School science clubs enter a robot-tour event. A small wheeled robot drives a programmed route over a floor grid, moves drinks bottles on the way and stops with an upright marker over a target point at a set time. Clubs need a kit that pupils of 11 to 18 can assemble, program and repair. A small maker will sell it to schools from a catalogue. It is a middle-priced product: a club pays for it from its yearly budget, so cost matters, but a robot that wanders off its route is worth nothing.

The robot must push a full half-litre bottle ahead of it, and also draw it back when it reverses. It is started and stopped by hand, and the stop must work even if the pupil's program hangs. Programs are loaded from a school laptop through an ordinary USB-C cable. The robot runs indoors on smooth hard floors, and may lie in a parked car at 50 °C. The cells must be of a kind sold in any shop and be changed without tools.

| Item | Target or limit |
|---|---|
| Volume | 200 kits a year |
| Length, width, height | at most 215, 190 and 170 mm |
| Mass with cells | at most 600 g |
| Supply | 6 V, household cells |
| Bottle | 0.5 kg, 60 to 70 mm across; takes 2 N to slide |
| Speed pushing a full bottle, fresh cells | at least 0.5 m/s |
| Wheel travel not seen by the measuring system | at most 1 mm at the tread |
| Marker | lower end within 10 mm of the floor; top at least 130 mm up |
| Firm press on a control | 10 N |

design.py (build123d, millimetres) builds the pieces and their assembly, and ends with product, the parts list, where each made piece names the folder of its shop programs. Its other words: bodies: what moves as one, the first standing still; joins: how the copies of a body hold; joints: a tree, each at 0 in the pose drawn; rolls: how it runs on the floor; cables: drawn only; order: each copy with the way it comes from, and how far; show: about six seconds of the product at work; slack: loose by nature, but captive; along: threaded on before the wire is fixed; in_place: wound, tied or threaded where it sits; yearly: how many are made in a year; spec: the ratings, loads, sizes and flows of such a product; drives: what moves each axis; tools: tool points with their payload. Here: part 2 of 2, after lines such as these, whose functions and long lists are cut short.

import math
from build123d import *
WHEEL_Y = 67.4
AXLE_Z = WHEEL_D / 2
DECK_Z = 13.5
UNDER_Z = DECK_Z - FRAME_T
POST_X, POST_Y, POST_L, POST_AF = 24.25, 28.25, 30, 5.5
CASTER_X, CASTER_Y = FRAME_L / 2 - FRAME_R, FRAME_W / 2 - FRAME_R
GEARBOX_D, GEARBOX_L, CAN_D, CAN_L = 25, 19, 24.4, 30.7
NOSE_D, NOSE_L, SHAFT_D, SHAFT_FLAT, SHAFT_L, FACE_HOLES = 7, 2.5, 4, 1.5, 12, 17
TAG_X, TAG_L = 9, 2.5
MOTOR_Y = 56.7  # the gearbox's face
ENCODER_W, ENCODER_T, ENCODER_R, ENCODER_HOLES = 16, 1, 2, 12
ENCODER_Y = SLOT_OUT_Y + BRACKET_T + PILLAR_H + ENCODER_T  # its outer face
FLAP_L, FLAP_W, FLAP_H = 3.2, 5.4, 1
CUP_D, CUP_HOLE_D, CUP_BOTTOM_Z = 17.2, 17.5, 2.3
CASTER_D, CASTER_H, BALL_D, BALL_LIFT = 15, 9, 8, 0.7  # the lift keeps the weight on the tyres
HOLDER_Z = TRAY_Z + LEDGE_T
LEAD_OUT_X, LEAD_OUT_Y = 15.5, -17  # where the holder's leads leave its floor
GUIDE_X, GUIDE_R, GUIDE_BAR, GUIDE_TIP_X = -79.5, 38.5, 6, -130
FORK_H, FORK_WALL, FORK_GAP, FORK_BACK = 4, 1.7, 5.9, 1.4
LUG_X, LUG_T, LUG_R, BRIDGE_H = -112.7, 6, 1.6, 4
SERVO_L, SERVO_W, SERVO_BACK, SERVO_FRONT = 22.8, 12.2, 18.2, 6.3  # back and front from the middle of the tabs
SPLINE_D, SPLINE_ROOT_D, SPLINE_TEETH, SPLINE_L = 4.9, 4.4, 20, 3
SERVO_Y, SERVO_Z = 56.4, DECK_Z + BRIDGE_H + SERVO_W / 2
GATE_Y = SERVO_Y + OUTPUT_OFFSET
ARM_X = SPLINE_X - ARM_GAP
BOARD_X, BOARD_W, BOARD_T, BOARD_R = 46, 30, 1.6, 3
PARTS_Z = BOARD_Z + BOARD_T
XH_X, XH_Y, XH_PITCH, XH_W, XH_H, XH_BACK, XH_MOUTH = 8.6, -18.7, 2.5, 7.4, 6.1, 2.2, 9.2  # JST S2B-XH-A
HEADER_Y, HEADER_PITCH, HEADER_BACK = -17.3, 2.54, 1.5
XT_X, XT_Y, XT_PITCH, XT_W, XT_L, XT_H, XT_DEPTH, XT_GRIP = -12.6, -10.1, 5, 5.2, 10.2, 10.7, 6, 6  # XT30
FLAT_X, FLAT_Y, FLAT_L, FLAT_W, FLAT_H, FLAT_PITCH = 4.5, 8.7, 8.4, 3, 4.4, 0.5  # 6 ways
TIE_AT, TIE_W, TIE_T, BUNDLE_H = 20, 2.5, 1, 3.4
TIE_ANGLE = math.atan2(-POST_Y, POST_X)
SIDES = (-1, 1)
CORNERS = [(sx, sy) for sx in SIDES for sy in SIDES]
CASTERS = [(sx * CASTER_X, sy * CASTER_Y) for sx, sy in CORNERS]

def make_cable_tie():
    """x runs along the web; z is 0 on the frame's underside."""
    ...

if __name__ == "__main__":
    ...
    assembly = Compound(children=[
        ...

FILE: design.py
        Location((0, 0, UNDER_Z), (0, 0, math.degrees(TIE_ANGLE))) * Location((TIE_AT, 0)) * make_cable_tie(),  # Cable tie-1
    ])


# ---------------------------------------------------------------- product

def copies(name, *numbers):
    return [f"{name}-{n}" for n in numbers]


def thread(male, d, pitch, start, end):
    return {"male": male, "d": d, "pitch": pitch, "from": list(start), "to": list(end)}


def printed(folder, colour):
    return {"folder": folder, "material": "PETG", "finish": f"{colour} plastic"}


def bought(name, material, finish, grams, **more):
    return {"bought": name, "material": material, "finish": finish, "grams": grams, **more}


def forming(name, d, pitch, length, grams):
    """A steel screw that forms its thread in a printed pilot hole."""
    return bought(f"{name} M{d} x {length}, thread-forming in plastic", "steel", "blackened steel", grams, threads=[thread(True, d, -pitch, (0, 0, 0), (0, 0, -length))])


def standard(name):
    return {"bought": name, "finish": "blackened steel"}


def put(names, way=None, travel=20):
    return {"put": names, "from": list(way), "travel": travel} if way else {"put": names}


def lead(d, finish, *points):
    """A cable on the chassis through (x, y, z, direction)."""
    return {"d": d, "finish": finish, "through": [["chassis", [x, y, z], list(way)] for x, y, z, way in points]}


GEARMOTOR = "25GA-370 DC gear motor 6 V, 21.3:1, 280 rpm, 2.2 A at stall"
WHEEL = "BaneBots T61 wheel 2-3/8 x 0.6 inch"
BEARING = "ball bearing MR128ZZ 8 x 12 x 3.5"
CASTER = "ball transfer unit 15 x 9, nylon, with 8 mm steel ball"
SERVO = "MG90S micro servo 5 V, 0.7 A at stall"
HOLDER = "battery holder 4 x AA in series, 6 V, with spring contacts and leads"
BUTTON = "tactile switch 12 x 12, Omron B3F-4050"
ABOVE, BELOW, REAR, FRONT, LEFT, RIGHT = (0, 0, 1), (0, 0, -1), (1, 0, 0), (-1, 0, 0), (0, -1, 0), (0, 1, 0)
WHEELS = (("left wheel", 1, -1), ("right wheel", 2, 1))  # name, copy, side
ON_BOARD = [*copies("Button", 1, 2), *copies("Motor socket", 1, 2), *copies("Flat cable socket", 1, 2), "Servo header-1", "Battery socket-1", "USB socket-1"]


def drive_steps(n, side):
    """Magnet and bearing are pressed in on the bench; the rest goes on and comes off by hand.
    The bracket rides on the axle as the drive is lowered, so that mount and bracket are in line before their four screws are tightened."""
    out, inward = (0, side, 0), (0, -side, 0)
    return [
        {"group": f"hub {n}", "steps": [put([f"Hub-{n}"]), put([f"Magnet-{n}"], out)]},
        {"group": f"bracket {n}", "steps": [put([f"Encoder bracket-{n}"]), put([f"Bearing inner ring-{n}", f"Bearing outer ring-{n}"], inward)]},
        {"group": f"drive {n}", "steps": [
            put([f"Gearmotor-{n}", f"Motor shaft-{n}"]),
            put([f"Motor mount-{n}"], out, 35),
            put(copies("Motor screw", 2 * n - 1, 2 * n), out),
            put([f"@hub {n}"], out),
            put([f"Grub screw-{n}"], ABOVE),
            put([f"Wheel core-{n}", f"Tyre-{n}"], out, 30),
            put([f"Hub ring-{n}"], out),
            put([f"@bracket {n}"], out)]},
        put([f"@drive {n}"], ABOVE, 60),
        put([*copies("Mount screw", 2 * n - 1, 2 * n), *copies("Bracket screw", 2 * n - 1, 2 * n)], BELOW),
        {"group": f"encoder {n}", "steps": [put([f"Encoder board-{n}"]), put([f"Flap socket-{n}"], inward)]},
        put([f"@encoder {n}"], out),
        put(copies("Encoder screw", *range(4 * n - 3, 4 * n + 1)), out)]


def caster_steps(n):
    return [{"group": f"caster {n}", "steps": [put([f"Caster cup-{n}"]), put([f"Caster housing-{n}", f"Caster ball-{n}"], BELOW)]},
            put([f"@caster {n}"], ABOVE, 30), put([f"Cup screw-{n}"], ABOVE), put([f"Cup nut-{n}"], BELOW)]


# Cable ways
TAG_Y = MOTOR_Y - GEARBOX_L - CAN_L - TAG_L
PLUG_Y, PLUG_Z = XH_Y - XH_MOUTH - 2, PARTS_Z + 3.1
XT_TOP_Z = PARTS_Z + XT_H + XT_GRIP


def in_tie(across, height, along=0):
    """A place in the tied bundle, from the middle of the web's top."""
    c, s = math.cos(TIE_ANGLE), math.sin(TIE_ANGLE)
    return (TIE_AT + along) * c - across * s, (TIE_AT + along) * s + across * c, DECK_Z + height, (c, s, 0)


def motor_lead(side, pole):
    """From a solder tag, down between the motors, through the tie, round the left rear standoff and into the plug."""
    lane = (side + 1) + (pole + 1) / 2  # 0 to 3
    across, height = -0.6 * side, 2.2 + 0.6 * pole
    x, z = 15.5 + 1.4 * (3 - lane), 17 + 1.2 * lane
    plug_x, turn_y = BOARD_X + side * XH_X + pole * XH_PITCH / 2, -38 - 2.2 * lane - 2 * (side + 1)
    down = (pole * TAG_X - 1, side * TAG_Y - 1, 21, (0, -1, -2)) if pole > 0 else (-3, side * 2, 19, (2, -1, -1))
    return lead(1.2, "red plastic" if pole > 0 else "black plastic", (pole * TAG_X, side * TAG_Y, AXLE_Z - 1, BELOW), down, in_tie(across, height, -2), in_tie(across, height, 2),
                (x, -29, z, LEFT), ((x + plug_x) / 2, turn_y, z + 1, REAR), (plug_x, PLUG_Y, PLUG_Z, RIGHT))


def servo_lead(k, finish):
    """From the servo, along the right leg, under the motors, through the tie and round to the header."""
    z, pin = 15.5 + 1.1 * k, (k - 1) * HEADER_PITCH
    return lead(1, finish, (LUG_X + SERVO_BACK - 2.5, SERVO_Y + SERVO_L / 2, SERVO_Z + 1.1 * (k - 1), RIGHT), (-90, 73, SERVO_Z + 1.1 * (k - 1), REAR), (-70, 58, z + 4, (1, -1, 0)),
                (-40, 44, z + 1, REAR), (-17, 27, z + 1, LEFT), in_tie(1 - k, 0.5, -2 * TIE_AT + 8), in_tie(1 - k, 0.5, -2), in_tie(1 - k, 0.5, 2), (18.5 - 1.1 * k, -29, 15, LEFT),
                (32, -43 - 1.1 * k, 16, REAR), (BOARD_X + pin, HEADER_Y - HEADER_BACK - HEADER_PITCH - 14, PARTS_Z + HEADER_PITCH / 2, RIGHT))


def flat_cable(side, way):
    """Threaded through the frame, which keeps it off the tyre and the buttons: down through the slot behind the wheel, along the underside,
    up through the middle window and over into the upright socket. Way 0 joins the pins 1: on the left encoder that pin is the lowest, on the right one the highest,
    and in both upright sockets the foremost."""
    rail, socket, under = ENCODER_Y - ENCODER_T - FLAP_H / 2, BOARD_X + side * FLAT_X, UNDER_Z - 0.5
    stations = [  # place, heading, and the way across the film
        ((ENCODER_W / 2, side * rail, AXLE_Z), REAR, (0, 0, -side)),
        ((15, side * rail, AXLE_Z), REAR, (0, side, -3 * side)),
        ((29, side * 80.5, 25), (4, -side, -5), (0, side, 0)),
        ((34, side * 76, DECK_Z + 1), (0, -side, -3), (3, side, 0)),
        ((32.5, side * 68, under - 0.3), (-1, -4 * side, 0), REAR),
        ((29, side * 50, under), (0, -side, 0), REAR),
        ((29.2, side * 28, under), (0, -side, 0), REAR)]
    if side < 0:
        stations += [((25.5, -9, under), (-1, 3, 0), REAR), ((23.5, -2, 18), ABOVE, (3, -1, 0)), ((32, 3, 31), (3, 2, 0), (2, -3, 0))]
    else:
        stations += [((25.5, 15, under), (-1, -3, 0), REAR), ((23.5, 9, 18), ABOVE, (3, 1, 0)), ((38, 15, 33), REAR, RIGHT), ((48.5, 12, 30), (1, -1, -1), (1, 1, 0))]
    stations.append(((socket, FLAT_Y, PARTS_Z + FLAT_H), BELOW, REAR))
    return lead(0.3, "white plastic", *[(*(Vector(at) + Vector(across).normalized() * (way - 2.5) * FLAT_PITCH), heading) for at, heading, across in stations])


def battery_lead(pole):
    """From the holder's floor, through a slack loop under the tray and down into the XT30 plug."""
    out, y = LEAD_OUT_Y - pole * XT_PITCH / 2, XT_Y - pole * XT_PITCH / 2
    return lead(1.6, "red plastic" if pole > 0 else "black plastic", (LEAD_OUT_X, out, HOLDER_Z, BELOW), (LEAD_OUT_X, out, XT_TOP_Z, BELOW), (LEAD_OUT_X + 5.5, out, XT_TOP_Z - 5.5, REAR),
                (LEAD_OUT_X + 10.5, out - 1, XT_TOP_Z, ABOVE), (29.7, (out + y - 1) / 2, XT_TOP_Z + 5.5, (1, 1, 0)), (BOARD_X + XT_X, y, XT_TOP_Z, BELOW))


product = {
    "name": "Kit: two-wheeled competition robot",
    "yearly": 200,
    "pieces": {
        "Frame": {"folder": "frame", "material": "aluminium 5052-H32", "finish": "aluminium"},
        "Motor mount": printed("motor_mount", "#a5c8e4"),
        "Hub": {"folder": "hub", "material": "acetal (POM)", "finish": "#d9a010 plastic"},
        "Hub ring": {"folder": "hub_ring", "material": "acetal (POM)", "finish": "#d9a010 plastic"},
        "Encoder bracket": printed("encoder_bracket", "#a5c8e4"),
        "Caster cup": printed("caster_cup", "#229e96"),
        "Tray": printed("tray", "#3c7a24"),
        "Guide": printed("guide", "#e07800"),
        "Gate arm": printed("gate_arm", "#31539f"),
        "Dowel": {"folder": "dowel", "material": "walnut", "finish": "walnut"},
        "Controller": {"folder": "controller", "material": "FR4", "finish": "#3f7a5e plastic"},  # both boards' colour is their solder mask
        "Encoder board": {"folder": "encoder_board", "material": "FR4", "finish": "black plastic"},
        "Gearmotor": bought(GEARMOTOR, "steel", "zinc steel", 86, threads=[thread(False, 3, 0.5, (s * FACE_HOLES / 2, 0, 0), (s * FACE_HOLES / 2, 0, -5.5)) for s in SIDES]),
        "Motor shaft": bought(GEARMOTOR, "steel", "steel", 2),
        "Wheel core": bought(WHEEL, "PP", "#26282a plastic", 15),
        "Tyre": bought(WHEEL, "TPE", "#7d1290 rubber", 13),
        "Bearing inner ring": bought(BEARING, "steel", "steel", 0.35),
        "Bearing outer ring": bought(BEARING, "steel", "steel", 0.65),
        "Magnet": bought("neodymium magnet 4 x 2, diametrically magnetised", "neodymium", "nickel", 0.2),
        "Caster housing": bought(CASTER, "PA6", "white plastic", 1.8),
        "Caster ball": bought(CASTER, "steel", "chrome", 2.1),
        "Servo": bought(SERVO, "ABS", "#2e2e30 plastic", 12),
        "Servo output": bought(SERVO, "brass", "brass", 0.6, threads=[thread(False, 2.5, 0.45, (0, 0, SPLINE_L), (0, 0, SPLINE_L - 5.5))]),
        "Servo horn": bought("single horn for MG90S, 20 teeth", "PA6", "black plastic", 0.2),
        "Standoff": bought("hex standoff M3 x 30, female both ends, 5.5 across flats", "aluminium", "#dba812 paint", 1.6,
                           threads=[thread(False, 3, 0.5, (0, 0, 0), (0, 0, 10)), thread(False, 3, 0.5, (0, 0, POST_L), (0, 0, POST_L - 10))]),
        "Board spacer": bought("round nylon spacer for M3, 5.6 x 3", "PA6", "#9a9a9a plastic", 0.06),
        "Cell holder": bought(HOLDER, "PP", "black plastic", 13),
        "Cell spring": bought(HOLDER, "spring steel", "nickel", 0.3),
        "Cell contact": bought(HOLDER, "brass", "nickel", 0.2),
        "Cell": {"bought": "CELL AA", "grams": 23},
        "Button": bought(BUTTON, "PBT-GF30", "#262626 plastic", 0.8),
        "Button cover": bought(BUTTON, "steel", "nickel", 0.12),
        "Button stem": bought(BUTTON, "acetal (POM)", "#d8d020 plastic", 0.2),
        "Motor socket": bought("JST XH socket S2B-XH-A, 2 ways, 3 A", "PA6", "white plastic", 0.3),
        "Motor plug": bought("JST XH plug XHP-2 with crimp contacts, 3 A", "PA6", "white plastic", 0.2),
        "Servo header": bought("pin header 1 x 3, 2.54 pitch, angled", "PBT-GF30", "black plastic", 0.2),
        "Servo plug": bought("JR plug with crimp contacts, 3 ways", "PA6", "black plastic", 0.3),
        "Battery socket": bought("XT30UPB-M connector, 15 A", "PA6", "#d9a868 plastic", 0.9),
        "Battery plug": bought("XT30U-F plug, 15 A", "PA6", "#d9a868 plastic", 0.9),
        "USB socket": bought("USB-C socket, 16 pins", "stainless steel 304", "nickel", 0.8),
        "Flat cable socket": bought("FFC connector, 6 ways, 0.5 pitch, upright", "PBT-GF30", "#303030 plastic", 0.15),
        "Flap socket": bought("FFC connector, 6 ways, 0.5 pitch, 1 mm high, with flap", "PBT-GF30", "black plastic", 0.05),
        "Cable tie": bought("nylon cable tie 2.5 x 100, cut off", "PA6", "black plastic", 0.1),
        "Motor screw": standard("ISO7380 M3x6"),  # the screws into metal go in with thread locker
        "Grub screw": standard("ISO4026 M3x4"),
        "Standoff screw": standard("ISO7380 M3x8"),
        "Board screw": standard("ISO7380 M3x12"),
        "Board nut": standard("ISO10511 M3"),
        "Tray screw": standard("ISO10642 M3x10"),
        "Servo screw": standard("ISO4762 M2x8"),
        "Servo nut": standard("ISO10511 M2"),
        "Arm screw": standard("ISO7380 M2.5x5"),
        "Guide screw": standard("ISO7380 M3x14"),
        "Guide nut": standard("ISO10511 M3"),
        "Insert": {"bought": "INSERT M3x4", "finish": "brass"},
        "Dowel screw": standard("ISO4026 M3x4"),
        "Mount screw": forming("button head screw", 3, 0.5, 10, 0.7),
        "Cup screw": bought("ultra-low head socket screw M3 x 10, head 5.5 x 0.8", "steel", "blackened steel", 0.6, threads=[thread(True, 3, 0.5, (0, 0, 0), (0, 0, -10))]),
        "Cup nut": standard("ISO10511 M3"),
        "Bracket screw": forming("cap screw", 2, 0.4, 8, 0.3),
        "Encoder screw": forming("cap screw", 2, 0.4, 5, 0.25),
    },
    "bodies": {
        "chassis": ["Frame-1"],
        **{name: [f"{p}-{n}" for p in ("Motor shaft", "Hub", "Grub screw", "Wheel core", "Tyre", "Hub ring", "Bearing inner ring", "Magnet")] for name, n, _ in WHEELS},
        "gate": ["Servo output-1", "Servo horn-1", "Gate arm-1", "Arm screw-1"],
        **{f"ball {n}": [f"Caster ball-{n}"] for n in range(1, 5)},
    },
    "joins": [
        *[[f"{part}-{n}", f"Hub-{n}", "press"] for n in (1, 2) for part in ("Hub ring", "Magnet")],
        *[[f"Bearing outer ring-{n}", f"Encoder bracket-{n}", "press"] for n in (1, 2)],
        *[[f"Flap socket-{n}", f"Encoder board-{n}", "solder"] for n in (1, 2)],
        *[[f"Caster housing-{n}", f"Caster cup-{n}", "press"] for n in range(1, 5)],
        *[[part, "Controller-1", "solder"] for part in ON_BOARD],
        ["Insert-1", "Guide-1", "press"],  # its knurl is melted in with an iron
        *[[f"Motor plug-{n}", f"Motor socket-{n}", "press"] for n in (1, 2)],
        ["Servo plug-1", "Servo header-1", "press"],
        ["Battery plug-1", "Battery socket-1", "press"],
        ["Cable tie-1", "Frame-1", "tie"],
        ["Gate arm-1", "Servo horn-1", "glue"],  # the pocket takes the torque
        ["Cell holder-1", "Tray-1", "snap"],
        *[[f"{part}-{n}", "Cell holder-1", "crimp"] for n in range(1, 5) for part in ("Cell spring", "Cell contact")],  # riveted eyelets, as the holder is sold
        *[[f"Cell-{n}", "Cell holder-1", "snap"] for n in range(1, 5)],
    ],
    "joints": [
        *[{"name": name, "type": "hinge", "on": "chassis", "moves": name, "at": [0, side * WHEEL_Y, AXLE_Z], "axis": [0, -1, 0]} for name, _, side in WHEELS],
        {"name": "gate", "type": "hinge", "on": "chassis", "moves": "gate", "at": [ARM_X, GATE_Y, SERVO_Z], "axis": [1, 0, 0], "range": [-90, 90]},
        *[{"name": f"ball {n}", "type": "ball", "on": "chassis", "moves": f"ball {n}", "at": [x, y, BALL_LIFT + BALL_D / 2], "axis": [0, 0, 1], "slack": True} for n, (x, y) in enumerate(CASTERS, 1)],
    ],
    "drives": [
        *[{"joint": name, "by": [f"Gearmotor-{n}", f"Motor shaft-{n}"], "rated": 0.05, "peak": 0.2, "speed": 1680, "brake": False} for name, n, _ in WHEELS],  # at 6 V on the tags; the cells' sag leaves 0.13 at stall
        {"joint": "gate", "by": ["Servo-1", "Servo output-1"], "rated": 0.06, "peak": 0.18, "speed": 600, "brake": False},
    ],
    "tools": [{"on": "Guide-1", "at": [GUIDE_X, 0, DECK_Z + GUIDE_BAR / 2], "payload_kg": 0}],  # the bottle slides on the floor and is not carried
    "rolls": {"along": [-1, 0, 0], "wheels": [[name, f"Tyre-{n}"] for name, n, _ in WHEELS]},
    # Rails
    #   VBAT  6 V: four AA cells, through the two 1.6 mm leads, the XT30 (which is also the isolator), a resettable fuse F1 of 2.6 A and Q1, which stays off
    #         if the cells lie reversed; 1.7 A when pushing the bottle and shutting the gate, about 3 A with everything stalled
    #   +5V   1 A: step-up converter U7 holds 5.2 V for as long as VBAT is over 2.5 V; fresh cells feed straight through, at 6 V at most; for servo and gate drivers
    #   +3V3  step-down converter U8 on +5V (4.85 V behind its diode; it needs 3.8) or USB, for processor, flash, gyroscope and encoders (0.15 A)
    # Loads and inputs
    #   left and right motor, 2.2 A each at stall: MOSFET bridges Q4 to Q7 and Q8 to Q11 (12 A parts; the tyres slip at 0.8 A) with gate drivers U5 and U6,
    #     a 62 milliohm shunt, JST XH (3 A) and two 1.2 mm leads each; they brake by shorting the motor
    #   servo, 0.7 A at stall: +5V through switch Q2, ground and a processor pulse, on the three-pin header and its three 1 mm leads
    #   left and right encoder: +3V3 and the processor's SPI, on a six-way flat cable each
    #   USB-C socket: programs the processor, through TVS array U4
    #   start button: sets latch U11, which enables both bridges and switches the servo on; also a processor input
    #   stop button: clears the latch, without the processor, so that all three drives stay off until start is pressed again
    #   overload: U10 clears the latch when a motor draws over 0.63 A on average; a jammed wheel is cut off in under 2 s
    #   weak cells: U9 holds the drives off while VBAT is under 2.9 V, so that the processor keeps its position
    "cables": [
        *[motor_lead(side, pole) for side, pole in CORNERS],
        *[servo_lead(k, finish) for k, finish in enumerate(("brown plastic", "red plastic", "orange plastic"))],
        *[flat_cable(side, way) for side in SIDES for way in range(6)],
        *[battery_lead(pole) for pole in SIDES],
    ],
    "order": [
        put(["Frame-1"]),
        *[step for _, n, side in WHEELS for step in drive_steps(n, side)],
        *[step for n in range(1, 5) for step in caster_steps(n)],
        put(copies("Standoff", 1, 2, 3, 4), ABOVE, 40),
        put(copies("Standoff screw", 1, 2, 3, 4), BELOW),
        put(["Tray-1"], ABOVE, 30),
        put(copies("Tray screw", 1, 2, 3, 4), ABOVE, 30),
        {"group": "controller", "steps": [
            put(["Controller-1"]),
            put(ON_BOARD[2:], ABOVE),
            *[put([f"Button-{n}", f"Button cover-{n}", f"Button stem-{n}"], ABOVE) for n in (1, 2)]]},
        put(copies("Board spacer", 1, 2, 3, 4), ABOVE),
        put(["@controller"], ABOVE, 60),
        put(copies("Board screw", 1, 2, 3, 4), ABOVE),
        put(copies("Board nut", 1, 2, 3, 4), BELOW),
        {"group": "gate arm", "steps": [put(["Gate arm-1"]), put(["Servo horn-1"], FRONT)]},
        {"group": "guide", "steps": [
            put(["Guide-1"]),
            put(["Insert-1"], LEFT),
            put(["Servo-1", "Servo output-1"], ABOVE),
            put(copies("Servo screw", 1, 2), FRONT),
            put(copies("Servo nut", 1, 2), REAR, 25),
            put(["@gate arm"], FRONT),
            put(["Arm screw-1"], FRONT)]},
        put(["@guide"], ABOVE, 60),
        put(copies("Guide screw", 1, 2), ABOVE),
        put(copies("Guide nut", 1, 2), BELOW),
        put(["Dowel-1"], ABOVE, 60),
        put(["Dowel screw-1"], LEFT),
        put([*copies("Motor plug", 1, 2), "Servo plug-1"], LEFT),
        {"put": ["Cable tie-1"], "in_place": "tied"},
        put(["Cell holder-1", *copies("Cell spring", 1, 2, 3, 4), *copies("Cell contact", 1, 2, 3, 4)], ABOVE, 30),
        put(copies("Cell", 1, 2, 3, 4), ABOVE, 30),
        put(["Battery plug-1"], ABOVE),
    ],
    "show": [
        {"move": {"roll": 250}, "seconds": 2},
        {"move": {"gate": 90}, "seconds": 1},
        {"move": {"roll": 0}, "seconds": 2},
        {"move": {"gate": 0}, "seconds": 1},
    ],
    "spec": {
        "grams": 540,
        "volts": 6,
        "loads": [  # all that the tyres can push or draw; a full half-litre bottle takes 2 N
            {"on": "Guide-1", "newtons": 4.5, "way": list(REAR), "at": [GUIDE_X + GUIDE_R, 0, DECK_Z + GUIDE_BAR / 2]},
            {"on": "Guide-1", "newtons": 2.7, "way": list(FRONT), "at": [GUIDE_TIP_X + FORK_WALL, -GUIDE_R - GUIDE_BAR / 2, DECK_Z + GUIDE_BAR + FORK_H / 2]},
            {"on": "Caster cup-4", "newtons": 10, "way": list(ABOVE), "at": [CASTER_X, CASTER_Y, CUP_BOTTOM_Z + CASTER_H]},  # a firm press on the start button, which needs 1.3 N
        ],
    },
}
